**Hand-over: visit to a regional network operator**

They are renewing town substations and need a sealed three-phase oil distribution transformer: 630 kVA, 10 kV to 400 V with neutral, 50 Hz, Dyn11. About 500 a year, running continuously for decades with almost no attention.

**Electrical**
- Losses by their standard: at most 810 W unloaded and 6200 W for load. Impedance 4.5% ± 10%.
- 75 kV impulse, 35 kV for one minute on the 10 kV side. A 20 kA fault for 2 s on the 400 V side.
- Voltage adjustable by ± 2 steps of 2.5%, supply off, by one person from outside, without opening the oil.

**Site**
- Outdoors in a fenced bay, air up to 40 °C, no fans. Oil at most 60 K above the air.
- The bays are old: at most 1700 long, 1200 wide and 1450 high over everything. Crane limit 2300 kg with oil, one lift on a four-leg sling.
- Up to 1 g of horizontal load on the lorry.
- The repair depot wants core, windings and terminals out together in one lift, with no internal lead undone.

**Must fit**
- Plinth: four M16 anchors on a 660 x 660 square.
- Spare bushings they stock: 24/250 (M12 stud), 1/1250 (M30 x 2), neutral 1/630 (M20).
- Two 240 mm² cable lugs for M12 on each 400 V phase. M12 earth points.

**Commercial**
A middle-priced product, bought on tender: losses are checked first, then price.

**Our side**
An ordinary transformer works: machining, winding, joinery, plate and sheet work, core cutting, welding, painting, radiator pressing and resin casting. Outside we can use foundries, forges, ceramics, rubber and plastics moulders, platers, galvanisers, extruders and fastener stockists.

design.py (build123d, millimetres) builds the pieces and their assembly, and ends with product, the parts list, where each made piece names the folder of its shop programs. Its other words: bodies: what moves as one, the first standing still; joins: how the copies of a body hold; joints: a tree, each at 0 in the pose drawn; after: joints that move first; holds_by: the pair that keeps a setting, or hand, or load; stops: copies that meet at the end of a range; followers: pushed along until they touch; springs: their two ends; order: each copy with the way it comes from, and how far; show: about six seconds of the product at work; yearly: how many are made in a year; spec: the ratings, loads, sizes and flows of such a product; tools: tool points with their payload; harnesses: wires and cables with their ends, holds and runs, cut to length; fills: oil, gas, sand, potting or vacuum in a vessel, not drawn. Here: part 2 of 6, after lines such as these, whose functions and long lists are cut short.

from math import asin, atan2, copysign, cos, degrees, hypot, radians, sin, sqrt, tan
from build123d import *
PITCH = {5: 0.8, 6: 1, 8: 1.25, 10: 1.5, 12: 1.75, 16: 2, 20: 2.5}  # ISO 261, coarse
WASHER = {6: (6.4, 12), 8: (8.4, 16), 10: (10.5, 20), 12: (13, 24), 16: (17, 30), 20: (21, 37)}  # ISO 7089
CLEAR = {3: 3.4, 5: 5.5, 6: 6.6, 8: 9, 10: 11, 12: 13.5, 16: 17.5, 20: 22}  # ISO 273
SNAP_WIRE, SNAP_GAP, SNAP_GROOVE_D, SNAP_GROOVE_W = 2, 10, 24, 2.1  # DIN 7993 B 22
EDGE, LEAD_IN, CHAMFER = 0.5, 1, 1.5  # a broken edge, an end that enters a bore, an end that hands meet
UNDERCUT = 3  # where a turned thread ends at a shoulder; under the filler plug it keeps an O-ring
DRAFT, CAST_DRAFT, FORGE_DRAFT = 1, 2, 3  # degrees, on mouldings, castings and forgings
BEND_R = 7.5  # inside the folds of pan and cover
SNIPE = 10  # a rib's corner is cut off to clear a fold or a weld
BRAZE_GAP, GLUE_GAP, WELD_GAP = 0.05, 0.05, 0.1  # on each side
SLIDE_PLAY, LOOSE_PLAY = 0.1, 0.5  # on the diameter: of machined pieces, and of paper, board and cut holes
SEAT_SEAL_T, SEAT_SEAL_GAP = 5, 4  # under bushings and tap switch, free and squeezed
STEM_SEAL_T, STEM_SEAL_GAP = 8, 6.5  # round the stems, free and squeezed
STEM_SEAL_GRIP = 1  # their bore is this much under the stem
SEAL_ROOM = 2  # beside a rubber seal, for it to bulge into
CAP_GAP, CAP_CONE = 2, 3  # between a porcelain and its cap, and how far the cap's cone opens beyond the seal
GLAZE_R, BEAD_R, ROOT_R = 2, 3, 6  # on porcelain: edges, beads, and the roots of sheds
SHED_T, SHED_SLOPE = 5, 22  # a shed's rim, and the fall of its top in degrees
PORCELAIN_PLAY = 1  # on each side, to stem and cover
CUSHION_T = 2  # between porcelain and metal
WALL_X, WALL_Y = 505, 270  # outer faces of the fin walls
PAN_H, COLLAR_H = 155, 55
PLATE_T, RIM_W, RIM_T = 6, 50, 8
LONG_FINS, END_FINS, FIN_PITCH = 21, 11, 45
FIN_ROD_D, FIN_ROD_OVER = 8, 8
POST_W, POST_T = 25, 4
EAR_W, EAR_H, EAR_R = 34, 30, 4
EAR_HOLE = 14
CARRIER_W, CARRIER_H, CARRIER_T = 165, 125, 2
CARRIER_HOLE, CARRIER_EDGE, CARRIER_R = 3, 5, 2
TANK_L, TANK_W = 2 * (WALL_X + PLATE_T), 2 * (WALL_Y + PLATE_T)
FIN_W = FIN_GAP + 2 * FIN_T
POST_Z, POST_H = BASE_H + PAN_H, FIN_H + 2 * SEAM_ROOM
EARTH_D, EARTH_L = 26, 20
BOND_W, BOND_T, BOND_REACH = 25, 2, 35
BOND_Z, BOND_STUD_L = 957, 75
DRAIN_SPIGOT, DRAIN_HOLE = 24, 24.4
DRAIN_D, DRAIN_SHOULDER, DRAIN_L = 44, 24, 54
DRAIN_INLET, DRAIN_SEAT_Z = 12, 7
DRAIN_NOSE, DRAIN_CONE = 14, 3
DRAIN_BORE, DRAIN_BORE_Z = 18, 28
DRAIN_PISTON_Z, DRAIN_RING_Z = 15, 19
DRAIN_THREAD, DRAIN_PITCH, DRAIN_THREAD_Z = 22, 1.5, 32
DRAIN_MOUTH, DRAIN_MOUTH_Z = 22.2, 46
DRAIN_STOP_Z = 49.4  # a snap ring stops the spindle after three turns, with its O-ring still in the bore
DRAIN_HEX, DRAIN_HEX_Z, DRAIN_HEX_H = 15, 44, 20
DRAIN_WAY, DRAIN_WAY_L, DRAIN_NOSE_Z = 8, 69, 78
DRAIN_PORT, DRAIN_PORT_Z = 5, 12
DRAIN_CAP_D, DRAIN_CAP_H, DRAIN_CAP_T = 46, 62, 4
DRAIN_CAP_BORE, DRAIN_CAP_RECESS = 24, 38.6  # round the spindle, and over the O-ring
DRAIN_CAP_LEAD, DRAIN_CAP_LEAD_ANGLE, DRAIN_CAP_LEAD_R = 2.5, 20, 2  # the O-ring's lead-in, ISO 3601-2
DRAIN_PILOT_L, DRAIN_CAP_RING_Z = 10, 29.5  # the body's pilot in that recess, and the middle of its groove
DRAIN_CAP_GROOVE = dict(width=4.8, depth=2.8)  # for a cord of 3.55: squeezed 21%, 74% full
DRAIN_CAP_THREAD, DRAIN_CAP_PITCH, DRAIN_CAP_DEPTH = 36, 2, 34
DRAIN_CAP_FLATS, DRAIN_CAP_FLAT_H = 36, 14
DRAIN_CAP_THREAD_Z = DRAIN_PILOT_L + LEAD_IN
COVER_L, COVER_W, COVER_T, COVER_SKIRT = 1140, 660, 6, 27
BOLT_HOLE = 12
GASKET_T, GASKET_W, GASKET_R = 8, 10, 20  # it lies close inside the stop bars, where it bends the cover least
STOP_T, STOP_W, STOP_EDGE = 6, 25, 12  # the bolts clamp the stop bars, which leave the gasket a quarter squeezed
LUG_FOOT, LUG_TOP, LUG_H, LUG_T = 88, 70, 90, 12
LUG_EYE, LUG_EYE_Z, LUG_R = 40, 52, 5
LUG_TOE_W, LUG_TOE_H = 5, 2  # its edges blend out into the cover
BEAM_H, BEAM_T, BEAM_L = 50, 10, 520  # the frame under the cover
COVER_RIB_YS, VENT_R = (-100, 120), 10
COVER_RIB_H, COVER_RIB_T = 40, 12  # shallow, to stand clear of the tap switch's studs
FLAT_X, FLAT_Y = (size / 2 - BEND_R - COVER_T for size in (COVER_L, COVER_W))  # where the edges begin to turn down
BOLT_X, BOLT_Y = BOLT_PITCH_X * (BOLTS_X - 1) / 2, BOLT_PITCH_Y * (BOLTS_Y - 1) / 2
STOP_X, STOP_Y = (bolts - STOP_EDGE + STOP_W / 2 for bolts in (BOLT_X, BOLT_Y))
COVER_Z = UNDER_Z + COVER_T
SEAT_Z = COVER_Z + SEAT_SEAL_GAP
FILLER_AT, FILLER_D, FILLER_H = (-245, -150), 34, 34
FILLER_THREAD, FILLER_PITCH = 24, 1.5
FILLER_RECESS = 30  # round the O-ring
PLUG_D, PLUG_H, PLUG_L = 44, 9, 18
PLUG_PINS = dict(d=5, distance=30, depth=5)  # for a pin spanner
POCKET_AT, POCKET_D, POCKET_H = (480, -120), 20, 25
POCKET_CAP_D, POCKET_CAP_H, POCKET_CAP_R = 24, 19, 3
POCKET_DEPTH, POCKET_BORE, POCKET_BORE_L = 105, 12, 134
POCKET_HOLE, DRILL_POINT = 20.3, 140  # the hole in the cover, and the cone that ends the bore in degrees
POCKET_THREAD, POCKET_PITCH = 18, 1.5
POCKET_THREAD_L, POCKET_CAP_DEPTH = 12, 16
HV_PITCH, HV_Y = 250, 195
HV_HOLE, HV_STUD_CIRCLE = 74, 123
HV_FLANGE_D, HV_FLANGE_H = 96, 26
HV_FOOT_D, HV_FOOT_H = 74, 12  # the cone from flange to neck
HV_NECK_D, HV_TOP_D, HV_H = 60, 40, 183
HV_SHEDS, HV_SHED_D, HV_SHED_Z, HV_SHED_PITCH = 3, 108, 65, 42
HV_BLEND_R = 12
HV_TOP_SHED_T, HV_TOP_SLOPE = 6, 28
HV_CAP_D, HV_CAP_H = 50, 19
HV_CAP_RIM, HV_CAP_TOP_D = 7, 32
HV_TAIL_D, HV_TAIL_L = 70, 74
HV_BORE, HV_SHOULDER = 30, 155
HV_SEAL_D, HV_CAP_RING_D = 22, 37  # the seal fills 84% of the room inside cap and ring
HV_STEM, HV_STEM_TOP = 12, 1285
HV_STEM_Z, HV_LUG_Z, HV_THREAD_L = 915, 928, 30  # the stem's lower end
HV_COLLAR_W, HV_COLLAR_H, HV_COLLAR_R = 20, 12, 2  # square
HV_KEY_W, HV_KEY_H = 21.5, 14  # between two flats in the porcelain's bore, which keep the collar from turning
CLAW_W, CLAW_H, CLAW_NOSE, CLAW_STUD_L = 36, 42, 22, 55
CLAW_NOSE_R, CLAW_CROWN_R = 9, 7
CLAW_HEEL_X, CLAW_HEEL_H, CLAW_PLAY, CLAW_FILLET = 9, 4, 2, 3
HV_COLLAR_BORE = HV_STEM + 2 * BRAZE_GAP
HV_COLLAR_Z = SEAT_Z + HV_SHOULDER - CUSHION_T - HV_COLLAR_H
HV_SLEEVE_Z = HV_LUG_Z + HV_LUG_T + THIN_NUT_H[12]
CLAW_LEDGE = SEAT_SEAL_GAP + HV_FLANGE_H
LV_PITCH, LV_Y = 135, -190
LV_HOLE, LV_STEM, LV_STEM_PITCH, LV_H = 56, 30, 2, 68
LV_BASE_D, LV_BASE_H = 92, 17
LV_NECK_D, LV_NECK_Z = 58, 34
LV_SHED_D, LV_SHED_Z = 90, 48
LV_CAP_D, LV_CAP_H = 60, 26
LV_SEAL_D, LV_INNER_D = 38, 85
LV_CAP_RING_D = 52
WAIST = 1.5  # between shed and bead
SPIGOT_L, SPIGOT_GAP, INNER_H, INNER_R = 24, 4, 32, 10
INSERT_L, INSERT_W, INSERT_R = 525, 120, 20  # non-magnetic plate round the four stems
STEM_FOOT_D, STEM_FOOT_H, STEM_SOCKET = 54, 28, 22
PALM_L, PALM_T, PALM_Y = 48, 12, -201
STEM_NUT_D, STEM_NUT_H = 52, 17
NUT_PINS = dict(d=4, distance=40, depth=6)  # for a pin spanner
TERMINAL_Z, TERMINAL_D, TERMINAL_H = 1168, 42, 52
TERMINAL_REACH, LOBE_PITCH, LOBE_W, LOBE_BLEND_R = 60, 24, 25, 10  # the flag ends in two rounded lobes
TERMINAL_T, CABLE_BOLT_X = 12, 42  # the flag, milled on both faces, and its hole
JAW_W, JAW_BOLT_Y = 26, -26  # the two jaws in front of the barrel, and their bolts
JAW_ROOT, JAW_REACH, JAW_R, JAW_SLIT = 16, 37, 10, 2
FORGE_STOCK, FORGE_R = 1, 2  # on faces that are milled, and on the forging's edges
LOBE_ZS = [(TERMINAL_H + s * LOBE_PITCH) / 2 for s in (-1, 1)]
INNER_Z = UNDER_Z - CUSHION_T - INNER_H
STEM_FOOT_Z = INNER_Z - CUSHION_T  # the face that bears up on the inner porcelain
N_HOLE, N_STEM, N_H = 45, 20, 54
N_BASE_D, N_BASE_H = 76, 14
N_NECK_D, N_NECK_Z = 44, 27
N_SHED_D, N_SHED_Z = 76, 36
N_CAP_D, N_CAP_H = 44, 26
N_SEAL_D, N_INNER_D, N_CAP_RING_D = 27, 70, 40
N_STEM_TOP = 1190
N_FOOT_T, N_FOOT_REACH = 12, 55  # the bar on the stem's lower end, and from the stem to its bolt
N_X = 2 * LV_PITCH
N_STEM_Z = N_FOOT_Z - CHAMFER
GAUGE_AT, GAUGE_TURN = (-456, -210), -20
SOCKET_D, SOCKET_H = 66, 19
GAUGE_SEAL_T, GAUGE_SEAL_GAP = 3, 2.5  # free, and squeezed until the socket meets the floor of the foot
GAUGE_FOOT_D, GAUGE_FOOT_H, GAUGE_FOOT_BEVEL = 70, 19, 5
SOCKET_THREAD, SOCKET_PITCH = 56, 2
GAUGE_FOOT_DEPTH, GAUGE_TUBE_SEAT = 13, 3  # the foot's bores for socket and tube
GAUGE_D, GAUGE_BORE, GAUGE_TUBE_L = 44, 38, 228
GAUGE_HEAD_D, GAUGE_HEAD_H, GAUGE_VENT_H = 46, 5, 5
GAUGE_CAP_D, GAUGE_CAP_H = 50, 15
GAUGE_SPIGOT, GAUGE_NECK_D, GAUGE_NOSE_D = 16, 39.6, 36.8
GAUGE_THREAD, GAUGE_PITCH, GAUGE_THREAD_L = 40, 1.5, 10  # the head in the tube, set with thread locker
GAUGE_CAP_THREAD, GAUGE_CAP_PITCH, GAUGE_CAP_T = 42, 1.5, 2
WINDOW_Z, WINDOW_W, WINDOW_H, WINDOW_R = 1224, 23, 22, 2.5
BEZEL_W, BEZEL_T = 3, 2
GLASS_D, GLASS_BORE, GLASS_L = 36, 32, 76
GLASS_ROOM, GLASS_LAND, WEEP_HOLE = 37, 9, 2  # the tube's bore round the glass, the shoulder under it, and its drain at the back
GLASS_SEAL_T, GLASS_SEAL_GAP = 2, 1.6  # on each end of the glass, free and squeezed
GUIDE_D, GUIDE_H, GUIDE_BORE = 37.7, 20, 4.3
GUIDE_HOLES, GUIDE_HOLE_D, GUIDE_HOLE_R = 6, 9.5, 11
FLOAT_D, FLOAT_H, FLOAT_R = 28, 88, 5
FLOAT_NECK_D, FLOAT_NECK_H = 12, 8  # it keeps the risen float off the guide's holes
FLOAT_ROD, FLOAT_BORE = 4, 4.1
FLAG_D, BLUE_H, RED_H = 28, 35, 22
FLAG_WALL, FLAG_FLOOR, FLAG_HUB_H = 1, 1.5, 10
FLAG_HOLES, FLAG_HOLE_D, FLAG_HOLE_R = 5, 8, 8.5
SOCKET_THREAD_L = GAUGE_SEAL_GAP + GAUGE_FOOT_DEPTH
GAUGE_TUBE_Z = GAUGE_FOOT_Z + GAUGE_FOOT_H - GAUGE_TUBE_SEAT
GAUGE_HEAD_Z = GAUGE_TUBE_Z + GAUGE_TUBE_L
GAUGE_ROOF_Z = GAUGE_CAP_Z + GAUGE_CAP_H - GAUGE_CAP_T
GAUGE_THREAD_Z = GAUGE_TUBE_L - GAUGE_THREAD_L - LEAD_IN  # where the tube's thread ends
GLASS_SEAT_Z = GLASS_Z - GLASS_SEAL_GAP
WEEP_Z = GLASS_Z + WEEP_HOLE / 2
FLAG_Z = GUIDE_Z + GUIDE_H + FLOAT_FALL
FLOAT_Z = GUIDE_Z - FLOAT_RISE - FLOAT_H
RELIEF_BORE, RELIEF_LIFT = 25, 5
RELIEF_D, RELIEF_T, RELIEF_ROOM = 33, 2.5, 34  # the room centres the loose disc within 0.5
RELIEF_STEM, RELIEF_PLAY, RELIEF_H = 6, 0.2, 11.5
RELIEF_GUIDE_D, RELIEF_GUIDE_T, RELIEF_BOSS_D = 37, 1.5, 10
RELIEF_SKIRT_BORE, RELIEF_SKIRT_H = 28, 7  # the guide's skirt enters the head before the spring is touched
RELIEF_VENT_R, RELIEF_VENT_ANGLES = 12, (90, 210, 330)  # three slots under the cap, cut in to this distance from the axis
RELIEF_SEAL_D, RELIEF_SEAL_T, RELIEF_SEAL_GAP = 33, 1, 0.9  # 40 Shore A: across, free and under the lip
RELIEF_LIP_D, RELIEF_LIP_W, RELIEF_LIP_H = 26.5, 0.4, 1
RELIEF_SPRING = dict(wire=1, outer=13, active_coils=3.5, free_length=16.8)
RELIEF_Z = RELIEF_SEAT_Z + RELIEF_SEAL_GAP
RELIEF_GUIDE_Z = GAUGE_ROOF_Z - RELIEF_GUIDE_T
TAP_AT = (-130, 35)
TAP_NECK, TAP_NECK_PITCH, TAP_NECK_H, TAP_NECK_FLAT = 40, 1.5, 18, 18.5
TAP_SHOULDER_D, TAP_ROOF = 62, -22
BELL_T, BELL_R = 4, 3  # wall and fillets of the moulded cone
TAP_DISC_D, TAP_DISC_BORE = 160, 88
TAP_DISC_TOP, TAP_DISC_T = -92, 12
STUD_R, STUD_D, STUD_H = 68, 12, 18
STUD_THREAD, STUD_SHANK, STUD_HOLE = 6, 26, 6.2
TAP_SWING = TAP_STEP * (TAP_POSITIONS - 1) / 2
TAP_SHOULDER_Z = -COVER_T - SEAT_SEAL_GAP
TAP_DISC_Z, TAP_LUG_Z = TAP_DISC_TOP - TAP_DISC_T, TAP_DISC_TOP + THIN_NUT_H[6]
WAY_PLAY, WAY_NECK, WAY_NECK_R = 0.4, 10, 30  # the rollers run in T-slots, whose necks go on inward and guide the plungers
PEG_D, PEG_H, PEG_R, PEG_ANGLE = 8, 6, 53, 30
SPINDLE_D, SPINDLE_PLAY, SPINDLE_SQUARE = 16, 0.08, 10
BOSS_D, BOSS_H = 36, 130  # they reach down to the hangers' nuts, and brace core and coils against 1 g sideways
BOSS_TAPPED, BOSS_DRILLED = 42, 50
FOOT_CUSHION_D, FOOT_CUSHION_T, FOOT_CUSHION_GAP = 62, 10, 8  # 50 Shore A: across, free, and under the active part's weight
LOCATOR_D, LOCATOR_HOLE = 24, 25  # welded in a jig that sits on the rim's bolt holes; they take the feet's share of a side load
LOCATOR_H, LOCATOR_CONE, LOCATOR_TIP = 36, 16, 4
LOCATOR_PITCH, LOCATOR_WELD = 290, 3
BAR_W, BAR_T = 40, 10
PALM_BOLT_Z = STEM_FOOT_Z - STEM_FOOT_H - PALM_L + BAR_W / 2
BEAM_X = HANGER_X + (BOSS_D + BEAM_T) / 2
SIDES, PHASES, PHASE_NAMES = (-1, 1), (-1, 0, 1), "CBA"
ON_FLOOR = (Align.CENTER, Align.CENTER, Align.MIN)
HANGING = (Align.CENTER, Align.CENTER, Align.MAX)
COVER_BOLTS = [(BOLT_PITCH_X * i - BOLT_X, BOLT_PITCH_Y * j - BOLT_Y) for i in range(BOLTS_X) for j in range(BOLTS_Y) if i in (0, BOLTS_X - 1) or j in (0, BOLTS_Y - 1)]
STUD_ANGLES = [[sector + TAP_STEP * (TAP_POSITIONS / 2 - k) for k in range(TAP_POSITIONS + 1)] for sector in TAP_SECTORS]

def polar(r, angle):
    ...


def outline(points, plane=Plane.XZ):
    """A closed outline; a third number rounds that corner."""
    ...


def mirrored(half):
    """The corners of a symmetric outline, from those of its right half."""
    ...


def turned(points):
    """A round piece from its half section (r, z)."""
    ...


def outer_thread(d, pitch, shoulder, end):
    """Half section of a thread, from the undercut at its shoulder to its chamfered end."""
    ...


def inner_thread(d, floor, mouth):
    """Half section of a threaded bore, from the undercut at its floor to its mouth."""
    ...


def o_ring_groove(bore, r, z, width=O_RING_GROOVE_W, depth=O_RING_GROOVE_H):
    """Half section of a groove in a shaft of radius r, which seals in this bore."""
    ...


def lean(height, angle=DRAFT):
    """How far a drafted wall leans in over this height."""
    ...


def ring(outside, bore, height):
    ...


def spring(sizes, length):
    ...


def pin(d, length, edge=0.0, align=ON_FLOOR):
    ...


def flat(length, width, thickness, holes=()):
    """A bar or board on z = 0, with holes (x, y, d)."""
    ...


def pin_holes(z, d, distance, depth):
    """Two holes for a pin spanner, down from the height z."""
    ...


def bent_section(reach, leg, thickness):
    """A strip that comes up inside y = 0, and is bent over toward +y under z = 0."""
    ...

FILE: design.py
def fin_rod(count):
    with BuildPart() as part:
        with BuildSketch(Plane.YZ):
            Circle(FIN_ROD_D / 2)
        extrude(amount=((count - 1) * FIN_PITCH + FIN_W) / 2 + FIN_ROD_OVER, both=True)
    return part.part


def make_long_fin_rod():
    return fin_rod(LONG_FINS)


def make_end_fin_rod():
    return fin_rod(END_FINS)


def make_corner_post():
    """An angle over the seam of two fin walls."""
    with BuildPart() as part:
        extrude(outline([(0, 0), (POST_W, 0), (POST_W, POST_T), (POST_T, POST_T), (POST_T, POST_W), (0, POST_W)], Plane.XY), POST_H)
    return part.part


def make_long_collar():
    return flat(TANK_L, PLATE_T, COLLAR_H)


def make_end_collar():
    return flat(2 * WALL_Y, PLATE_T, COLLAR_H)


def long_bolt_bar(middle, width, thickness):
    """A flat bar along a long side, with the holes for its cover bolts."""
    return flat(2 * (WALL_X + RIM_W), width, thickness, [(x, y - middle, BOLT_HOLE) for x, y in COVER_BOLTS if y == BOLT_Y])


def end_bolt_bar(length, middle, width, thickness):
    return flat(length, width, thickness, [(y, x - middle, BOLT_HOLE) for x, y in COVER_BOLTS if x == BOLT_X and abs(y) < BOLT_Y])


def make_long_rim():
    return long_bolt_bar(WALL_Y + RIM_W / 2, RIM_W, RIM_T)


def make_end_rim():
    return end_bolt_bar(2 * WALL_Y, WALL_X + RIM_W / 2, RIM_W, RIM_T)


def make_long_stop_bar():
    return long_bolt_bar(STOP_Y, STOP_W, STOP_T)


def make_end_stop_bar():
    return end_bolt_bar(2 * STOP_Y - STOP_W, STOP_X, STOP_W, STOP_T)


def make_lashing_ear():
    with BuildPart() as part:
        with BuildSketch(Plane.YZ):
            add(outline([(0, 0), (EAR_W, 0, EAR_R), (EAR_W, EAR_H, EAR_R), (0, EAR_H)], Plane.XY))
            with Locations((EAR_W / 2, EAR_H / 2)):
                Circle(EAR_HOLE / 2, mode=Mode.SUBTRACT)
        extrude(amount=PLATE_T / 2, both=True)
    return part.part


def make_nameplate_carrier():
    with BuildPart() as part:
        with BuildSketch(Plane.XZ):
            RectangleRounded(CARRIER_W, CARRIER_H, CARRIER_R)
            with GridLocations(CARRIER_W - 2 * CARRIER_EDGE, CARRIER_H - 2 * CARRIER_EDGE, 2, 2):
                Circle(CARRIER_HOLE / 2, mode=Mode.SUBTRACT)
        extrude(amount=CARRIER_T)
    return part.part


def tapped_boss(outside, thread, height):
    with BuildPart() as part:
        add(ring(outside, thread, height))
        chamfer(part.edges().group_by(Axis.Z)[-1].sort_by(SortBy.RADIUS)[-1], CHAMFER)
    return part.part


def make_earth_boss():
    """Takes an M12 earth lug."""
    return tapped_boss(EARTH_D, 12, EARTH_L)


def make_locator():
    """A pointed pin on the floor, which finds a hole of the core's foot from 10 aside; its weld lies flush in the chamfer."""
    r = LOCATOR_D / 2
    return turned([(0, 0), (r - LOCATOR_WELD, 0), (r, LOCATOR_WELD), (r, LOCATOR_H - LOCATOR_CONE), (LOCATOR_TIP / 2, LOCATOR_H), (0, LOCATOR_H)])


def make_foot_cushion():
    """Pushed over a locator. It carries the core's foot, and gives until the cover lies on the stop bars."""
    return ring(FOOT_CUSHION_D, LOCATOR_D, FOOT_CUSHION_T)


def make_cover_gasket():
    length, width = (2 * (bolts - STOP_EDGE - SEAL_ROOM) for bolts in (BOLT_X, BOLT_Y))
    with BuildPart() as part:
        with BuildSketch():
            RectangleRounded(length, width, GASKET_R)
            offset(amount=-GASKET_W, mode=Mode.SUBTRACT)
        extrude(amount=GASKET_T)
    return part.part


def make_bonding_strap():
    """From a cover bolt, over the cover's edge, down to a stud on the collar."""
    drop = COVER_Z + BOND_T - BOND_Z
    with BuildPart() as part:
        extrude(bent_section(BOND_REACH + BOND_W / 2, drop + BOND_W / 2, BOND_T), BOND_W / 2, both=True)
        with Locations((0, BOND_REACH)):
            Hole(CLEAR[10] / 2)
        with Locations((0, 0, -drop)):
            Cylinder(CLEAR[10] / 2, 2 * BOND_T, rotation=(90, 0, 0), mode=Mode.SUBTRACT)
    return part.part


def make_drain_body():
    """Cone seat, smooth bore for the O-ring, M22 x 1.5 and the stop ring's groove inside; a grooved pilot and M36 x 2 for the cap outside."""
    spigot, r, bore, inlet, seat, mouth = (d / 2 for d in (DRAIN_SPIGOT, DRAIN_D, DRAIN_BORE, DRAIN_INLET, DRAIN_NOSE, DRAIN_MOUTH))
    land, step = (DRAIN_CAP_RECESS - 2 * SLIDE_PLAY) / 2, DRAIN_SHOULDER + DRAIN_PILOT_L
    pilot = [(land, DRAIN_SHOULDER), *o_ring_groove(DRAIN_CAP_RECESS, land, DRAIN_CAP_RING_Z, **DRAIN_CAP_GROOVE), (land, step - LEAD_IN), (land - EDGE, step)]
    outside = [(spigot, -PLATE_T), (spigot, 0), (r, 0), (r, DRAIN_SHOULDER), *pilot, *outer_thread(DRAIN_CAP_THREAD, DRAIN_CAP_PITCH, step, DRAIN_L)]
    cone = [(inlet, -PLATE_T), (inlet, DRAIN_SEAT_Z + inlet - seat), (seat, DRAIN_SEAT_Z)]
    smooth = [(bore, DRAIN_SEAT_Z), (bore, DRAIN_BORE_Z - 2 * LEAD_IN), ((DRAIN_THREAD - DRAIN_PITCH) / 2, DRAIN_BORE_Z)]
    low, high = (DRAIN_STOP_Z + s * SNAP_GROOVE_W / 2 for s in SIDES)
    groove = [(mouth, DRAIN_MOUTH_Z), (mouth, low), (SNAP_GROOVE_D / 2, low), (SNAP_GROOVE_D / 2, high), (mouth, high), (mouth, DRAIN_L)]
    inside = cone + smooth + inner_thread(DRAIN_THREAD, DRAIN_BORE_Z, DRAIN_MOUTH_Z) + groove
    return turned(outside + inside[::-1])


def make_drain_spindle():
    """Unscrewed, it lets oil past its cone, through the cross hole and out of the hose nose."""
    piston, thread, nose = (DRAIN_BORE - SLIDE_PLAY) / 2, DRAIN_THREAD / 2, DRAIN_NOSE / 2
    with BuildPart() as part:
        tip = [(0, DRAIN_SEAT_Z - DRAIN_CONE), (nose - DRAIN_CONE, DRAIN_SEAT_Z - DRAIN_CONE), (nose, DRAIN_SEAT_Z), (nose, DRAIN_PISTON_Z)]
        seal = [(piston - EDGE, DRAIN_PISTON_Z), (piston, DRAIN_PISTON_Z + LEAD_IN), *o_ring_groove(DRAIN_BORE, piston, DRAIN_RING_Z)]
        screw = [(piston, DRAIN_THREAD_Z), (thread - LEAD_IN, DRAIN_THREAD_Z), (thread, DRAIN_THREAD_Z + LEAD_IN), (thread, DRAIN_HEX_Z - EDGE), (thread - EDGE, DRAIN_HEX_Z)]
        spout = [(nose, DRAIN_HEX_Z), (nose, DRAIN_NOSE_Z - 2 * LEAD_IN), (nose - LEAD_IN, DRAIN_NOSE_Z), (0, DRAIN_NOSE_Z)]
        revolve(outline(tip + seal + screw + spout), Axis.Z)
        with BuildSketch(Plane.XY.offset(DRAIN_HEX_Z)):
            RegularPolygon(DRAIN_HEX / 2, 6, major_radius=False)
        extrude(amount=DRAIN_HEX_H)
        with Locations((0, 0, DRAIN_NOSE_Z)):
            Hole(DRAIN_WAY / 2, DRAIN_WAY_L)
        with Locations((0, 0, DRAIN_PORT_Z)):
            Cylinder(DRAIN_PORT / 2, DRAIN_BORE, rotation=(90, 0, 0), mode=Mode.SUBTRACT)
    return part.part


def make_drain_cap():
    """The second seal behind the valve's cone: its mouth slides over the O-ring on the body's pilot, and stops on the shoulder."""
    r, bore, recess, roof = DRAIN_CAP_D / 2, DRAIN_CAP_BORE / 2, DRAIN_CAP_RECESS / 2, DRAIN_CAP_H - DRAIN_CAP_T
    with BuildPart() as part:
        outside = [(r - EDGE, 0), (r, EDGE), (r, DRAIN_CAP_H - CHAMFER), (r - CHAMFER, DRAIN_CAP_H), (0, DRAIN_CAP_H)]
        inside = [(0, roof), (bore, roof), (bore, DRAIN_CAP_DEPTH), *inner_thread(DRAIN_CAP_THREAD, DRAIN_CAP_DEPTH, DRAIN_CAP_THREAD_Z)]
        mouth = [(recess, DRAIN_CAP_THREAD_Z), (recess, DRAIN_CAP_LEAD, DRAIN_CAP_LEAD_R), (recess + lean(DRAIN_CAP_LEAD, DRAIN_CAP_LEAD_ANGLE), 0)]
        revolve(outline(outside + inside + mouth), Axis.Z)
        with Locations(*[(s * r, 0, DRAIN_CAP_H) for s in SIDES]):  # flats for a spanner
            Box(DRAIN_CAP_D - DRAIN_CAP_FLATS, DRAIN_CAP_D, DRAIN_CAP_FLAT_H, align=HANGING, mode=Mode.SUBTRACT)
    return part.part


# ======== Cover and its fittings


def skirt(start, plane):
    """Section of the cover's turned-down edge."""
    r, out = BEND_R, BEND_R + COVER_T
    with BuildSketch(plane) as sketch:
        with Locations((start, -out)):
            Circle(out)
            Circle(r, mode=Mode.SUBTRACT)
            Rectangle(out, out, align=Align.MIN, mode=Mode.INTERSECT)
        with Locations((start + r, -COVER_SKIRT)):
            Rectangle(COVER_T, COVER_SKIRT - out, align=Align.MIN)
    return sketch.sketch


def insert_plan(play=0.0):
    with BuildSketch() as sketch:
        RectangleRounded(INSERT_L + 2 * play, INSERT_W + 2 * play, INSERT_R + play)
    return sketch.sketch


def tap_neck_plan(play=0.0):
    """The tap switch's neck, with the flat that keeps it from turning."""
    with BuildSketch() as sketch:
        Circle(TAP_NECK / 2 + play)
        with Locations((0, TAP_NECK_FLAT + play)):
            Rectangle(TAP_NECK, TAP_NECK, align=(Align.CENTER, Align.MIN), mode=Mode.SUBTRACT)
    return sketch.sketch


def cover_openings():
    with BuildSketch() as sketch:
        with Locations(*COVER_BOLTS):
            Circle(BOLT_HOLE / 2)
        with Locations(*[(k * HV_PITCH, HV_Y) for k in PHASES]):
            Circle(HV_HOLE / 2)
        for at, d in ((GAUGE_AT, GAUGE_BORE), (FILLER_AT, FILLER_THREAD), (POCKET_AT, POCKET_HOLE)):
            with Locations(at):
                Circle(d / 2)
        with Locations((LV_PITCH / 2, LV_Y)):
            add(insert_plan(WELD_GAP))
        with Locations(TAP_AT):
            add(tap_neck_plan(LOOSE_PLAY / 2))
    return sketch.sketch


def make_cover():
    with BuildPart() as part:
        extrude(skirt(FLAT_Y, Plane.YZ), FLAT_X, both=True)
        mirror(about=Plane.XZ)
        with BuildSketch():
            Rectangle(2 * FLAT_X, 2 * FLAT_Y)
            add(cover_openings(), mode=Mode.SUBTRACT)
        extrude(amount=-COVER_T)
        for plane in (Plane.XZ, Plane.XZ.rotated((0, 0, 180))):
            extrude(skirt(FLAT_X, plane), FLAT_Y, both=True)
    return part.part


def make_cover_corner():
    """A ball corner, welded in between two turned-down edges and ground flush."""
    with BuildPart() as part:
        revolve(skirt(0, Plane.XZ), Axis.Z, 90)
    return part.part


def make_lv_insert():
    with BuildPart() as part:
        with BuildSketch():
            add(insert_plan())
            with Locations(*[((k - 0.5) * LV_PITCH, 0) for k in PHASES]):
                Circle(LV_HOLE / 2, mode=Mode.SUBTRACT)
            with Locations((N_X - LV_PITCH / 2, 0)):
                Circle(N_HOLE / 2, mode=Mode.SUBTRACT)
        extrude(amount=COVER_T)
    return part.part


def make_lifting_lug():
    with BuildPart() as part:
        with BuildSketch(Plane.XZ):
            toe = [(LUG_FOOT / 2 + LUG_TOE_W, 0), (LUG_FOOT / 2 + LUG_TOE_W, LUG_TOE_H), (LUG_FOOT / 2, LUG_TOE_H, LUG_R)]
            add(outline(mirrored(toe + [(LUG_TOP / 2, LUG_H, LUG_R)]), Plane.XY))
            with Locations((0, LUG_EYE_Z)):
                Circle(LUG_EYE / 2, mode=Mode.SUBTRACT)
        extrude(amount=LUG_T / 2, both=True)
    return part.part


def stiffener(points, thickness, vent_pitch, vents):
    """A plate on edge under the cover; air escapes through its notches as the tank is filled."""
    with BuildPart() as part:
        with BuildSketch(Plane.XZ):
            Polygon(*points, align=None)
            with GridLocations(vent_pitch, 0, vents, 1):
                Circle(VENT_R, mode=Mode.SUBTRACT)
        extrude(amount=thickness / 2, both=True)
    return part.part


def make_cover_beam():
    """Under two lifting lugs and along two hanger bosses: it carries core and coils when they are lifted."""
    end = BEAM_L / 2
    return stiffener([(-end, 0), (-end, -SNIPE), (BEAM_H - end, -BEAM_H), (end - BEAM_H, -BEAM_H), (end, -SNIPE), (end, 0)], BEAM_T, 0, 1)


def make_cover_rib():
    end = BEAM_X - BEAM_T / 2
    return stiffener([(SNIPE - end, 0), (-end, -SNIPE), (-end, -COVER_RIB_H), (end, -COVER_RIB_H), (end, -SNIPE), (end - SNIPE, 0)], COVER_RIB_T, end, 2)


def make_hanger_boss():
    """A post, welded to the cover and along its beam."""
    with BuildPart() as part:
        Cylinder(BOSS_D / 2, BOSS_H, align=ON_FLOOR)
        chamfer(part.edges().sort_by(Axis.Z)[-1], CHAMFER)
        with Locations((0, 0, BOSS_H)):
            Hole(20 / 2, BOSS_TAPPED)
            Hole((20 - PITCH[20]) / 2, BOSS_DRILLED)
    return part.part


def make_filler_neck():
    """The plug's head seats on its rim, and squeezes the O-ring in the recess by 15%."""
    with BuildPart() as part:
        Cylinder(FILLER_D / 2, FILLER_H, align=ON_FLOOR)
        with Locations((0, 0, FILLER_H)):
            CounterBoreHole(FILLER_THREAD / 2, FILLER_RECESS / 2, UNDERCUT)
    return part.part


def make_filler_plug():
    """M24 x 1.5."""
    head = PLUG_D / 2
    with BuildPart() as part:
        revolve(outline([(0, PLUG_H), (head, PLUG_H), (head, 0), *outer_thread(FILLER_THREAD, FILLER_PITCH, 0, -PLUG_L), (0, -PLUG_L)][::-1]), Axis.Z)
        chamfer(part.edges().filter_by(GeomType.CIRCLE).sort_by(Axis.Z)[-1], CHAMFER)
        add(pin_holes(PLUG_H, **PLUG_PINS), mode=Mode.SUBTRACT)
    return part.part


def make_thermometer_pocket():
    r, bore, top = POCKET_D / 2, POCKET_BORE / 2, POCKET_H + POCKET_THREAD_L
    outside = [(0, -POCKET_DEPTH), (r - CHAMFER, -POCKET_DEPTH), (r, CHAMFER - POCKET_DEPTH), (r, POCKET_H), *outer_thread(POCKET_THREAD, POCKET_PITCH, POCKET_H, top)]
    return turned(outside + [(bore, top), (bore, top - POCKET_BORE_L), (0, top - POCKET_BORE_L - lean(bore, 90 - DRILL_POINT / 2))])


def make_pocket_cap():
    r = POCKET_CAP_D / 2
    return turned([(r - EDGE, 0), (r, EDGE), (r, POCKET_CAP_H, POCKET_CAP_R), (0, POCKET_CAP_H), (0, POCKET_CAP_DEPTH), *inner_thread(POCKET_THREAD, POCKET_CAP_DEPTH, 0)])


# ======== Bushings


def shed(z, neck, rim, top, blend, thickness=SHED_T, slope=SHED_SLOPE, root=ROOT_R):
    """Half section of a shed whose underside lies at z: out from the neck to its rim, and up its slope to the radius top."""
    return [(neck, z, root), (rim, z, GLAZE_R), (rim, z + thickness, BEAD_R), (top, z + thickness + lean(rim - top, slope), blend)]


def make_hv_porcelain():
    """Three sheds over a clamping flange; z = 0 is the seat."""
    bore, tail, flange, neck, rim, top = (d / 2 for d in (HV_BORE, HV_TAIL_D, HV_FLANGE_D, HV_NECK_D, HV_SHED_D, HV_TOP_D))
    *lower, upper = (HV_SHED_Z + k * HV_SHED_PITCH for k in range(HV_SHEDS))
    throat = HV_STEM / 2 + PORCELAIN_PLAY
    with BuildPart() as part:
        section = [(bore, -HV_TAIL_L), (tail, -HV_TAIL_L, ROOT_R), (tail, 0), (flange, 0, GLAZE_R), (flange, HV_FLANGE_H, BEAD_R)]
        section += [(HV_FOOT_D / 2, HV_FLANGE_H, GLAZE_R), (neck, HV_FLANGE_H + HV_FOOT_H, HV_BLEND_R)]
        for z in lower:
            section += shed(z, neck, rim, neck, HV_BLEND_R)
        section += shed(upper, neck, rim, top, HV_BLEND_R, HV_TOP_SHED_T, HV_TOP_SLOPE)
        section += [(top, HV_H, GLAZE_R), (throat, HV_H), (throat, HV_SHOULDER), (bore, HV_SHOULDER, GLAZE_R)]
        revolve(outline(section), Axis.Z)
        with BuildSketch(Plane.XY.offset(HV_SHOULDER)):  # the flats for the stem's collar
            Circle(top)
            Rectangle(HV_KEY_W, HV_NECK_D, mode=Mode.SUBTRACT)
        extrude(amount=-HV_KEY_H)
    return part.part


def cap_inside(stem, seal, height):
    """Half section inside a porcelain cap, from its top down to the cone that presses the seal ring onto the stem."""
    bore, room, floor = stem / 2 + PORCELAIN_PLAY, seal / 2 + CAP_CONE, STEM_SEAL_GAP - CAP_GAP
    return [(bore, height), (bore, floor), (seal / 2, floor, LEAD_IN), (room, 0)]


def make_hv_cap():
    """Presses the seal ring onto stem and porcelain, and shades it."""
    dome = [(HV_CAP_D / 2, 0, GLAZE_R), (HV_CAP_D / 2, HV_CAP_RIM, BEAD_R), (HV_CAP_TOP_D / 2, HV_CAP_H, ROOT_R)]
    return turned(dome + cap_inside(HV_STEM, HV_SEAL_D, HV_CAP_H))


def make_hv_stem():
    """M12 at both ends."""
    return pin(HV_STEM, HV_STEM_TOP - HV_STEM_Z, CHAMFER)


def make_hv_collar():
    """Brazed on the stem; it bears up inside the porcelain, and its square takes the torque of the terminal's nut."""
    with BuildPart() as part:
        with BuildSketch():
            RectangleRounded(HV_COLLAR_W, HV_COLLAR_W, HV_COLLAR_R)
            Circle(HV_COLLAR_BORE / 2, mode=Mode.SUBTRACT)
        extrude(amount=HV_COLLAR_H)
    return part.part


def make_stem_sleeve():
    """A paper tube on the stem, where it passes the earthed cover."""
    return ring(HV_COLLAR_W, HV_STEM + LOOSE_PLAY, HV_COLLAR_Z - HV_SLEEVE_Z)


def make_hv_gasket():
    return ring(HV_FLANGE_D - 2 * GLAZE_R, HV_TAIL_D + PORCELAIN_PLAY, SEAT_SEAL_T)


def make_hv_seal():
    return ring(HV_SEAL_D, HV_STEM - STEM_SEAL_GRIP, STEM_SEAL_T)


def make_hv_cap_ring():
    """Hard fibre between cap and porcelain: it stops the seal's squeeze at 19%, and takes the stem's 5 kN."""
    return ring(HV_CAP_RING_D, HV_SEAL_D + 2 * CAP_CONE, CAP_GAP)


def make_hv_cushion():
    return ring(HV_COLLAR_W, HV_STEM + LOOSE_PLAY, CUSHION_T)

def make_claw():
    """Its heel stands on the cover and its nose, toward -x, on the porcelain's flange. The die parts under the nose."""
    r, throat, crown, hole = CLAW_W / 2, (HV_STUD_CIRCLE - HV_FLANGE_D) / 2 - CLAW_PLAY, CLAW_H - CLAW_LEDGE, CLEAR[10] / 2
    with BuildPart() as part:
        with BuildSketch(Plane.XY.offset(CLAW_LEDGE)) as plan:
            with BuildLine():
                FilletPolyline((0, r), (-CLAW_NOSE, r), (-CLAW_NOSE, -r), (0, -r), radius=CLAW_NOSE_R)
                CenterArc((0, 0), r, -90, 180)
            make_face()
        extrude(amount=crown, taper=CAST_DRAFT)
        fillet(part.edges().group_by(Axis.Z)[-1], CLAW_CROWN_R)
        extrude(plan.sketch, -CLAW_LEDGE, taper=CAST_DRAFT)
        heel = [(-CLAW_NOSE, 0), (CLAW_HEEL_X, 0), (CLAW_HEEL_X - CLAW_HEEL_H / 2, CLAW_HEEL_H, CLAW_FILLET)]
        under_nose = [(lean(CLAW_LEDGE, CAST_DRAFT) - throat, CLAW_HEEL_H, CHAMFER), (-throat, CLAW_LEDGE, CLAW_FILLET), (-CLAW_NOSE, CLAW_LEDGE)]
        extrude(outline(heel + under_nose), r, both=True, mode=Mode.SUBTRACT)
        cored = [(0, 0), (hole + lean(CLAW_LEDGE, CAST_DRAFT), 0), (hole, CLAW_LEDGE), (hole + lean(crown, CAST_DRAFT), CLAW_H), (0, CLAW_H)]
        revolve(outline(cored), Axis.Z, mode=Mode.SUBTRACT)
    return part.part


def outer_porcelain(hole, stem, base_d, base_h, neck_d, neck_z, shed_d, shed_z, height):
    """A conical foot, one shed and a bead; the spigot goes down through the cover."""
    spigot, bore, base, neck = hole / 2 - PORCELAIN_PLAY, stem / 2 + PORCELAIN_PLAY, base_d / 2, neck_d / 2
    foot = [(bore, -SPIGOT_L), (spigot, -SPIGOT_L, GLAZE_R), (spigot, 0), (base, 0, BEAD_R), (base, base_h, BEAD_R), (neck, neck_z, ROOT_R)]
    return turned(foot + shed(shed_z, neck, shed_d / 2, neck - WAIST, WAIST, root=BEAD_R) + [(neck, height, BEAD_R), (bore, height)])


def inner_porcelain(hole, stem, outside):
    """A cup under the cover, round the outer porcelain's spigot."""
    bore, room = stem / 2 + PORCELAIN_PLAY, (hole + PORCELAIN_PLAY) / 2
    floor = SEAT_Z - SPIGOT_L - SPIGOT_GAP - INNER_Z
    return turned([(bore, 0), (outside / 2, 0, INNER_R), (outside / 2, INNER_H, GLAZE_R), (room, INNER_H), (room, floor, GLAZE_R), (bore, floor)])


def porcelain_cap(stem, outside, height, seal):
    return turned([(outside / 2, 0, GLAZE_R), (outside / 2, height, GLAZE_R), *cap_inside(stem, seal, height)])


def make_lv_porcelain():
    return outer_porcelain(LV_HOLE, LV_STEM, LV_BASE_D, LV_BASE_H, LV_NECK_D, LV_NECK_Z, LV_SHED_D, LV_SHED_Z, LV_H)


def make_neutral_porcelain():
    return outer_porcelain(N_HOLE, N_STEM, N_BASE_D, N_BASE_H, N_NECK_D, N_NECK_Z, N_SHED_D, N_SHED_Z, N_H)


def make_lv_inner_porcelain():
    return inner_porcelain(LV_HOLE, LV_STEM, LV_INNER_D)


def make_neutral_inner_porcelain():
    return inner_porcelain(N_HOLE, N_STEM, N_INNER_D)


def make_lv_cap():
    return porcelain_cap(LV_STEM, LV_CAP_D, LV_CAP_H, LV_SEAL_D)


def make_neutral_cap():
    return porcelain_cap(N_STEM, N_CAP_D, N_CAP_H, N_SEAL_D)


def make_lv_gasket():
    """As wide as the porcelain's foot. Squeezed by 10 kN, it stays shut up to 150 N m, or 860 N at the terminal."""
    return ring(LV_BASE_D - 2 * BEAD_R, LV_HOLE, SEAT_SEAL_T)


def make_neutral_gasket():
    return ring(N_BASE_D - 2 * BEAD_R, N_HOLE, SEAT_SEAL_T)


def make_lv_seal():
    return ring(LV_SEAL_D, LV_STEM - STEM_SEAL_GRIP, STEM_SEAL_T)


def make_neutral_seal():
    return ring(N_SEAL_D, N_STEM - STEM_SEAL_GRIP, STEM_SEAL_T)


def make_lv_cap_ring():
    """Hard fibre between cap and porcelain: it shuts the seal in, stops its squeeze, and passes the nut's force on."""
    return ring(LV_CAP_RING_D, LV_SEAL_D + 2 * CAP_CONE, CAP_GAP)


def make_neutral_cap_ring():
    return ring(N_CAP_RING_D, N_SEAL_D + 2 * CAP_CONE, CAP_GAP)


def make_lv_upper_cushion():
    return ring(LV_INNER_D - 2 * GLAZE_R, LV_HOLE - PORCELAIN_PLAY, CUSHION_T)


def make_neutral_upper_cushion():
    return ring(N_INNER_D - 2 * GLAZE_R, N_HOLE - PORCELAIN_PLAY, CUSHION_T)


def make_lv_stem_cushion():
    return ring(STEM_FOOT_D, LV_STEM + LOOSE_PLAY, CUSHION_T)


def make_neutral_lower_cushion():
    return ring(WASHER[20][1], N_STEM + LOOSE_PLAY, CUSHION_T)


def make_lv_stem():
    return pin(LV_STEM, TERMINAL_Z + TERMINAL_H - STEM_FOOT_Z + STEM_SOCKET, CHAMFER)


def make_neutral_stem():
    return pin(N_STEM, N_STEM_TOP - N_STEM_Z, CHAMFER)


def make_neutral_foot():
    """Brazed on the stem: its shoulder under the inner porcelain, and a palm for the riser. No torque from outside can undo it."""
    return flat(N_FOOT_REACH + BAR_W, BAR_W, N_FOOT_T, [(N_FOOT_REACH / 2, 0, N_STEM + 2 * BRAZE_GAP), (-N_FOOT_REACH / 2, 0, CLEAR[12])])


def make_lv_washer():
    """Soft copper between nut and porcelain cap, out in the rain."""
    return ring(STEM_NUT_D, LV_STEM + LOOSE_PLAY, CUSHION_T)


def make_lv_nut():
    """A round nut, M30 x 2, set to 55 N m with thread locker."""
    with BuildPart() as part:
        add(tapped_boss(STEM_NUT_D, LV_STEM, STEM_NUT_H))
        add(pin_holes(STEM_NUT_H, **NUT_PINS), mode=Mode.SUBTRACT)
    return part.part


def make_stem_foot():
    """Brazed on the stem: a collar under the inner porcelain, and a palm for the link."""
    with BuildPart() as part:
        Cylinder(STEM_FOOT_D / 2, STEM_FOOT_H, align=HANGING)
        Hole(LV_STEM / 2 + BRAZE_GAP, STEM_SOCKET)
        with BuildSketch(Plane.XZ.offset(LV_Y - PALM_Y)):
            with Locations((0, -STEM_FOOT_H)):
                Rectangle(BAR_W, PALM_L, align=(Align.CENTER, Align.MAX))
            with Locations((0, PALM_BOLT_Z - STEM_FOOT_Z)):
                Circle(CLEAR[12] / 2, mode=Mode.SUBTRACT)
        extrude(amount=PALM_T / 2, both=True)
    return part.part


def terminal_forging(stock):
    """Barrel, two-lobed flag and jaws, with this stock on each end of the barrel; the dies part on y = 0."""
    tip, rise = JAW_W / 2 + FORGE_STOCK, lean(JAW_REACH, FORGE_DRAFT)
    with BuildPart() as jaws:
        extrude(outline([(0, EDGE), (-JAW_REACH, EDGE + rise, JAW_R), (-JAW_REACH, TERMINAL_H - EDGE - rise, JAW_R), (0, TERMINAL_H - EDGE)], Plane.YZ), JAW_W, both=True)
        extrude(outline(mirrored([(tip + rise, 0), (tip, -JAW_REACH, FORGE_R)]), Plane.XY), TERMINAL_H, both=True, mode=Mode.INTERSECT)
    with BuildPart() as part:
        x = TERMINAL_REACH - LOBE_W / 2
        with BuildSketch(Plane.XZ) as lobes:
            for z in LOBE_ZS:
                SlotCenterPoint((x / 2, z), (x, z), LOBE_W)
            with Locations((0, TERMINAL_H / 2)):
                Rectangle(LOBE_W, TERMINAL_H, align=(Align.MAX, Align.CENTER), mode=Mode.SUBTRACT)
            fillet(lobes.vertices().sort_by_distance((x, TERMINAL_H / 2))[0], LOBE_BLEND_R)
        extrude(amount=TERMINAL_T / 2 + FORGE_STOCK, taper=FORGE_DRAFT)
        fillet(part.edges().group_by(Axis.Y)[0].filter_by_position(Axis.X, EDGE, TERMINAL_REACH), FORGE_R)
        mirror(about=Plane.XZ)
        with Locations((0, 0, -stock)):
            Cylinder(TERMINAL_D / 2, TERMINAL_H + 2 * stock, rotation=(0, 0, 180), align=ON_FLOOR)
        add(jaws.part)
    return part.part


def make_lv_terminal():
    """Two M8 bolts draw the slit barrel onto the stem's thread, and stay tight while cables are fitted.
    The solid flag takes two 240 mm2 lugs for stud M12, or two 40 x 10 bars, one on each face."""
    with BuildPart() as part:
        add(terminal_forging(0))
        Hole(LV_STEM / 2)
        with BuildSketch():
            with Locations(*[(TERMINAL_D / 2, s * TERMINAL_T) for s in SIDES]):  # contact faces
                Rectangle(TERMINAL_REACH, TERMINAL_T, align=(Align.MIN, Align.CENTER))
            with Locations(*[(s * JAW_W, -JAW_ROOT) for s in SIDES]):  # seats for the washers
                Rectangle(JAW_W, JAW_REACH, align=(Align.CENTER, Align.MAX))
            Rectangle(JAW_SLIT, 2 * JAW_REACH, align=(Align.CENTER, Align.MAX))
        extrude(amount=TERMINAL_H, mode=Mode.SUBTRACT)
        with Locations(*[(0, JAW_BOLT_Y, z) for z in LOBE_ZS]):
            Cylinder(CLEAR[8] / 2, JAW_W, rotation=(0, 90, 0), mode=Mode.SUBTRACT)
        with Locations((CABLE_BOLT_X, 0, TERMINAL_H / 2)):
            Cylinder(CLEAR[12] / 2, TERMINAL_T, rotation=(90, 0, 0), mode=Mode.SUBTRACT)
    return part.part


# ======== Oil gauge and relief valve


def make_gauge_socket():
    """Marked with its gauge screwed home, and welded on so that the window faces the front."""
    r, top = SOCKET_D / 2, SOCKET_H + SOCKET_THREAD_L
    return turned([(GAUGE_BORE / 2, 0), (r, 0), (r, SOCKET_H), *outer_thread(SOCKET_THREAD, SOCKET_PITCH, SOCKET_H, top), (GAUGE_BORE / 2, top)])


def make_gauge_gasket():
    return ring((SOCKET_D + GAUGE_FOOT_D) / 2, SOCKET_THREAD, GAUGE_SEAL_T)


def make_gauge_foot():
    r, tube, bore, seat = GAUGE_FOOT_D / 2, GAUGE_D / 2 + WELD_GAP, GAUGE_BORE / 2 + EDGE, GAUGE_FOOT_H - GAUGE_TUBE_SEAT
    outside = [(r - EDGE, 0), (r, EDGE), (r, GAUGE_FOOT_H - GAUGE_FOOT_BEVEL), (r - GAUGE_FOOT_BEVEL, GAUGE_FOOT_H), (tube, GAUGE_FOOT_H)]
    return turned(outside + [(tube, seat), (bore, seat), (bore, GAUGE_FOOT_DEPTH), *inner_thread(SOCKET_THREAD, GAUGE_FOOT_DEPTH, 0)])


def window(margin, z=0):
    with BuildSketch(Plane.XZ) as sketch:
        with Locations((0, z)):
            RectangleRounded(WINDOW_W + 2 * margin, WINDOW_H + 2 * margin, WINDOW_R + margin / 2)
    return sketch.sketch


def gauge_tube_blank():
    """Bored from below for the float, and from above for glass and head."""
    r, bore, land, room = (d / 2 for d in (GAUGE_D, GAUGE_BORE, GLASS_BORE, GLASS_ROOM))
    seat, floor = GLASS_SEAT_Z - GAUGE_TUBE_Z, GAUGE_THREAD_Z - UNDERCUT
    inside = [(bore, 0), (bore, seat - GLASS_LAND), (land, seat - GLASS_LAND), (land, seat), (room, seat), (room, floor), *inner_thread(GAUGE_THREAD, floor, GAUGE_TUBE_L)]
    return turned([(r, 0), (r, GAUGE_TUBE_L)] + inside[::-1])


def make_gauge_tube():
    with BuildPart() as part:
        add(gauge_tube_blank())
        extrude(window(0, WINDOW_Z - GAUGE_TUBE_Z), GAUGE_D, mode=Mode.SUBTRACT)
        with Locations((0, 0, WEEP_Z - GAUGE_TUBE_Z)):
            Cylinder(WEEP_HOLE / 2, GAUGE_D, rotation=(-90, 0, 0), align=ON_FLOOR, mode=Mode.SUBTRACT)
    return part.part


def make_window_bezel():
    with BuildPart() as part:
        extrude(window(BEZEL_W), GAUGE_D)
        extrude(window(0), GAUGE_D, mode=Mode.SUBTRACT)
        Cylinder(GAUGE_D / 2 + BEZEL_T, 2 * WINDOW_H, mode=Mode.INTERSECT)
        Cylinder(GAUGE_D / 2 + GLUE_GAP, 2 * WINDOW_H, mode=Mode.SUBTRACT)
    return part.part


def make_sight_glass():
    return ring(GLASS_D, GLASS_BORE, GLASS_L)


def make_glass_seal():
    return ring(GAUGE_NOSE_D, GLASS_BORE, GLASS_SEAL_T)


def make_gauge_head():
    """Screwed home in the tube, its nose squeezes the glass's seals. The valve's seat is level with the vents' sills, so rain runs off it."""
    nose, r, thread, top = GAUGE_NOSE_D / 2, GAUGE_HEAD_D / 2, GAUGE_CAP_THREAD / 2, GAUGE_ROOF_Z - GAUGE_HEAD_Z
    room, recess, bore, vent = RELIEF_ROOM / 2, RELIEF_GUIDE_D / 2, RELIEF_BORE / 2, GAUGE_HEAD_H + GAUGE_VENT_H
    with BuildPart() as part:
        lower = [(nose, -GAUGE_SPIGOT), (nose, -GAUGE_THREAD_L), *outer_thread(GAUGE_THREAD, GAUGE_PITCH, 0, -GAUGE_THREAD_L)[::-1], (r, 0), (r, GAUGE_HEAD_H - EDGE)]
        upper = [(GAUGE_NECK_D / 2, GAUGE_HEAD_H), (GAUGE_NECK_D / 2, vent), (thread, vent), (thread, top - LEAD_IN), (thread - LEAD_IN, top)]
        inside = [(recess, top), (recess, top - RELIEF_GUIDE_T), (room, top - RELIEF_GUIDE_T), (room, GAUGE_HEAD_H), (bore, GAUGE_HEAD_H), (bore, 0), (GLASS_BORE / 2, -GAUGE_SPIGOT)]
        revolve(outline(lower + [(thread, GAUGE_HEAD_H)] + upper + inside), Axis.Z)
        with Locations(*[Rot(0, 0, a) * Pos(RELIEF_VENT_R, 0, GAUGE_HEAD_H) for a in RELIEF_VENT_ANGLES]):
            Box(r, GAUGE_HEAD_D, GAUGE_VENT_H, align=(Align.MIN, Align.CENTER, Align.MIN), mode=Mode.SUBTRACT)
    return part.part


def make_gauge_cap():
    r, roof = GAUGE_CAP_D / 2, GAUGE_CAP_H - GAUGE_CAP_T
    return turned([(r - EDGE, 0), (r, EDGE), (r, GAUGE_CAP_H, CHAMFER), (0, GAUGE_CAP_H), (0, roof), *inner_thread(GAUGE_CAP_THREAD, roof, 0)])


def relief_guide_blank():
    r, bore, boss = (RELIEF_GUIDE_D - LOOSE_PLAY) / 2, RELIEF_STEM / 2, RELIEF_Z + RELIEF_T + RELIEF_LIFT - RELIEF_GUIDE_Z
    hub, pilot = RELIEF_BOSS_D / 2, (RELIEF_ROOM - SLIDE_PLAY) / 2
    rim = [(pilot - LEAD_IN, -RELIEF_SKIRT_H), (pilot, LEAD_IN - RELIEF_SKIRT_H), (pilot, 0), (r, 0), (r, RELIEF_GUIDE_T)]
    return turned([(bore, boss), (hub - EDGE, boss), (hub, -RELIEF_SKIRT_H), *rim, (bore, RELIEF_GUIDE_T)])


def make_relief_guide():
    """Its skirt centres it in the head, and the cap keeps its flange down; its boss guides the relief disc and limits its lift."""
    with BuildPart() as part:
        add(relief_guide_blank())
        with Locations((0, 0, -RELIEF_SKIRT_H)):
            add(ring(RELIEF_SKIRT_BORE, RELIEF_BOSS_D, RELIEF_SKIRT_H), mode=Mode.SUBTRACT)
    return part.part


def make_relief_disc():
    """A narrow lip gathers the spring's force on the seal; the stem's point finds the guide from 1.6 aside."""
    stem, r, lip = (RELIEF_STEM - RELIEF_PLAY) / 2, RELIEF_D / 2, RELIEF_LIP_D / 2
    face = [(0, RELIEF_LIP_H), (lip - RELIEF_LIP_H, RELIEF_LIP_H), (lip, 0), (lip + RELIEF_LIP_W, 0), (r, RELIEF_LIP_H)]
    return turned(face + [(r, RELIEF_T), (stem, RELIEF_T), (stem, RELIEF_H - CHAMFER), (stem - CHAMFER, RELIEF_H), (0, RELIEF_H)])


def make_relief_seal():
    return ring(RELIEF_SEAL_D, RELIEF_BORE, RELIEF_SEAL_T)


def make_relief_spring():
    """5.4 N on the disc, which lifts at 10 kPa and is wide open at 23."""
    return spring(RELIEF_SPRING, RELIEF_GUIDE_Z - RELIEF_Z - RELIEF_T)


def make_float_guide():
    with BuildPart() as part:
        add(ring(GUIDE_D, GUIDE_BORE, GUIDE_H))
        with PolarLocations(GUIDE_HOLE_R, GUIDE_HOLES):
            Hole(GUIDE_HOLE_D / 2)
    return part.part


def make_float():
    r, neck, bore, shoulder = FLOAT_D / 2, FLOAT_NECK_D / 2, FLOAT_BORE / 2, FLOAT_H - FLOAT_NECK_H
    return turned([(0, 0), (r, 0, FLOAT_R), (r, shoulder, FLOAT_R), (neck, shoulder, CHAMFER), (neck, FLOAT_H), (bore, FLOAT_H), (bore, FLOAT_H / 2), (0, FLOAT_H / 2)])


def make_float_rod():
    return pin(FLOAT_ROD, FLAG_Z + BLUE_H + RED_H - FLOAT_Z - FLOAT_H / 2)


def flag(height):
    """A light drum on the float rod: blue shows at the right level, red when oil is lost."""
    r, bore = FLAG_D / 2, FLOAT_BORE / 2
    room, hub = r - FLAG_WALL, bore + FLAG_FLOOR
    with BuildPart() as part:
        revolve(outline([(bore, 0), (r, 0), (r, height), (room, height), (room, FLAG_FLOOR), (hub, FLAG_FLOOR), (hub, FLAG_HUB_H), (bore, FLAG_HUB_H)]), Axis.Z)
        with PolarLocations(FLAG_HOLE_R, FLAG_HOLES):
            Hole(FLAG_HOLE_D / 2)
    return part.part


def make_blue_flag():
    return flag(BLUE_H)


def make_red_flag():
    return flag(RED_H)


# ======== Tap switch


def tap_bell():
    """The moulded cone, and the disc that carries eighteen studs."""
    shoulder, disc, mouth, bore = TAP_SHOULDER_D / 2, TAP_DISC_D / 2, TAP_DISC_BORE / 2, SPINDLE_D / 2
    with BuildPart() as part:
        lead_in = [(0, TAP_ROOF + BELL_T), (bore - LEAD_IN, TAP_ROOF + BELL_T), (bore + LEAD_IN, TAP_ROOF)]
        inside = [(shoulder - BELL_T, TAP_ROOF, BELL_R), (mouth, TAP_DISC_Z)]
        outside = [(disc, TAP_DISC_Z), (disc - lean(TAP_DISC_T), TAP_DISC_TOP, CHAMFER), (mouth + BELL_T, TAP_DISC_TOP, BELL_R), (shoulder, TAP_SHOULDER_Z), (0, TAP_SHOULDER_Z)]
        revolve(outline(lead_in + inside + outside), Axis.Z)
        with Locations(*[(*polar(STUD_R, a), TAP_DISC_Z) for angles in STUD_ANGLES for a in angles]):
            Cone(STUD_HOLE / 2, STUD_HOLE / 2 + lean(TAP_DISC_T), TAP_DISC_T, align=ON_FLOOR, mode=Mode.SUBTRACT)
        with BuildSketch(Plane.XY.offset(TAP_DISC_Z)):  # the ends of this groove stop the rotor's peg
            SlotArc(Edge.make_circle(PEG_R, start_angle=PEG_ANGLE - TAP_SWING, end_angle=PEG_ANGLE + TAP_SWING), PEG_D + WAY_PLAY)
        extrude(amount=PEG_H, dir=(0, 0, 1), taper=DRAFT, mode=Mode.SUBTRACT)
    return part.part
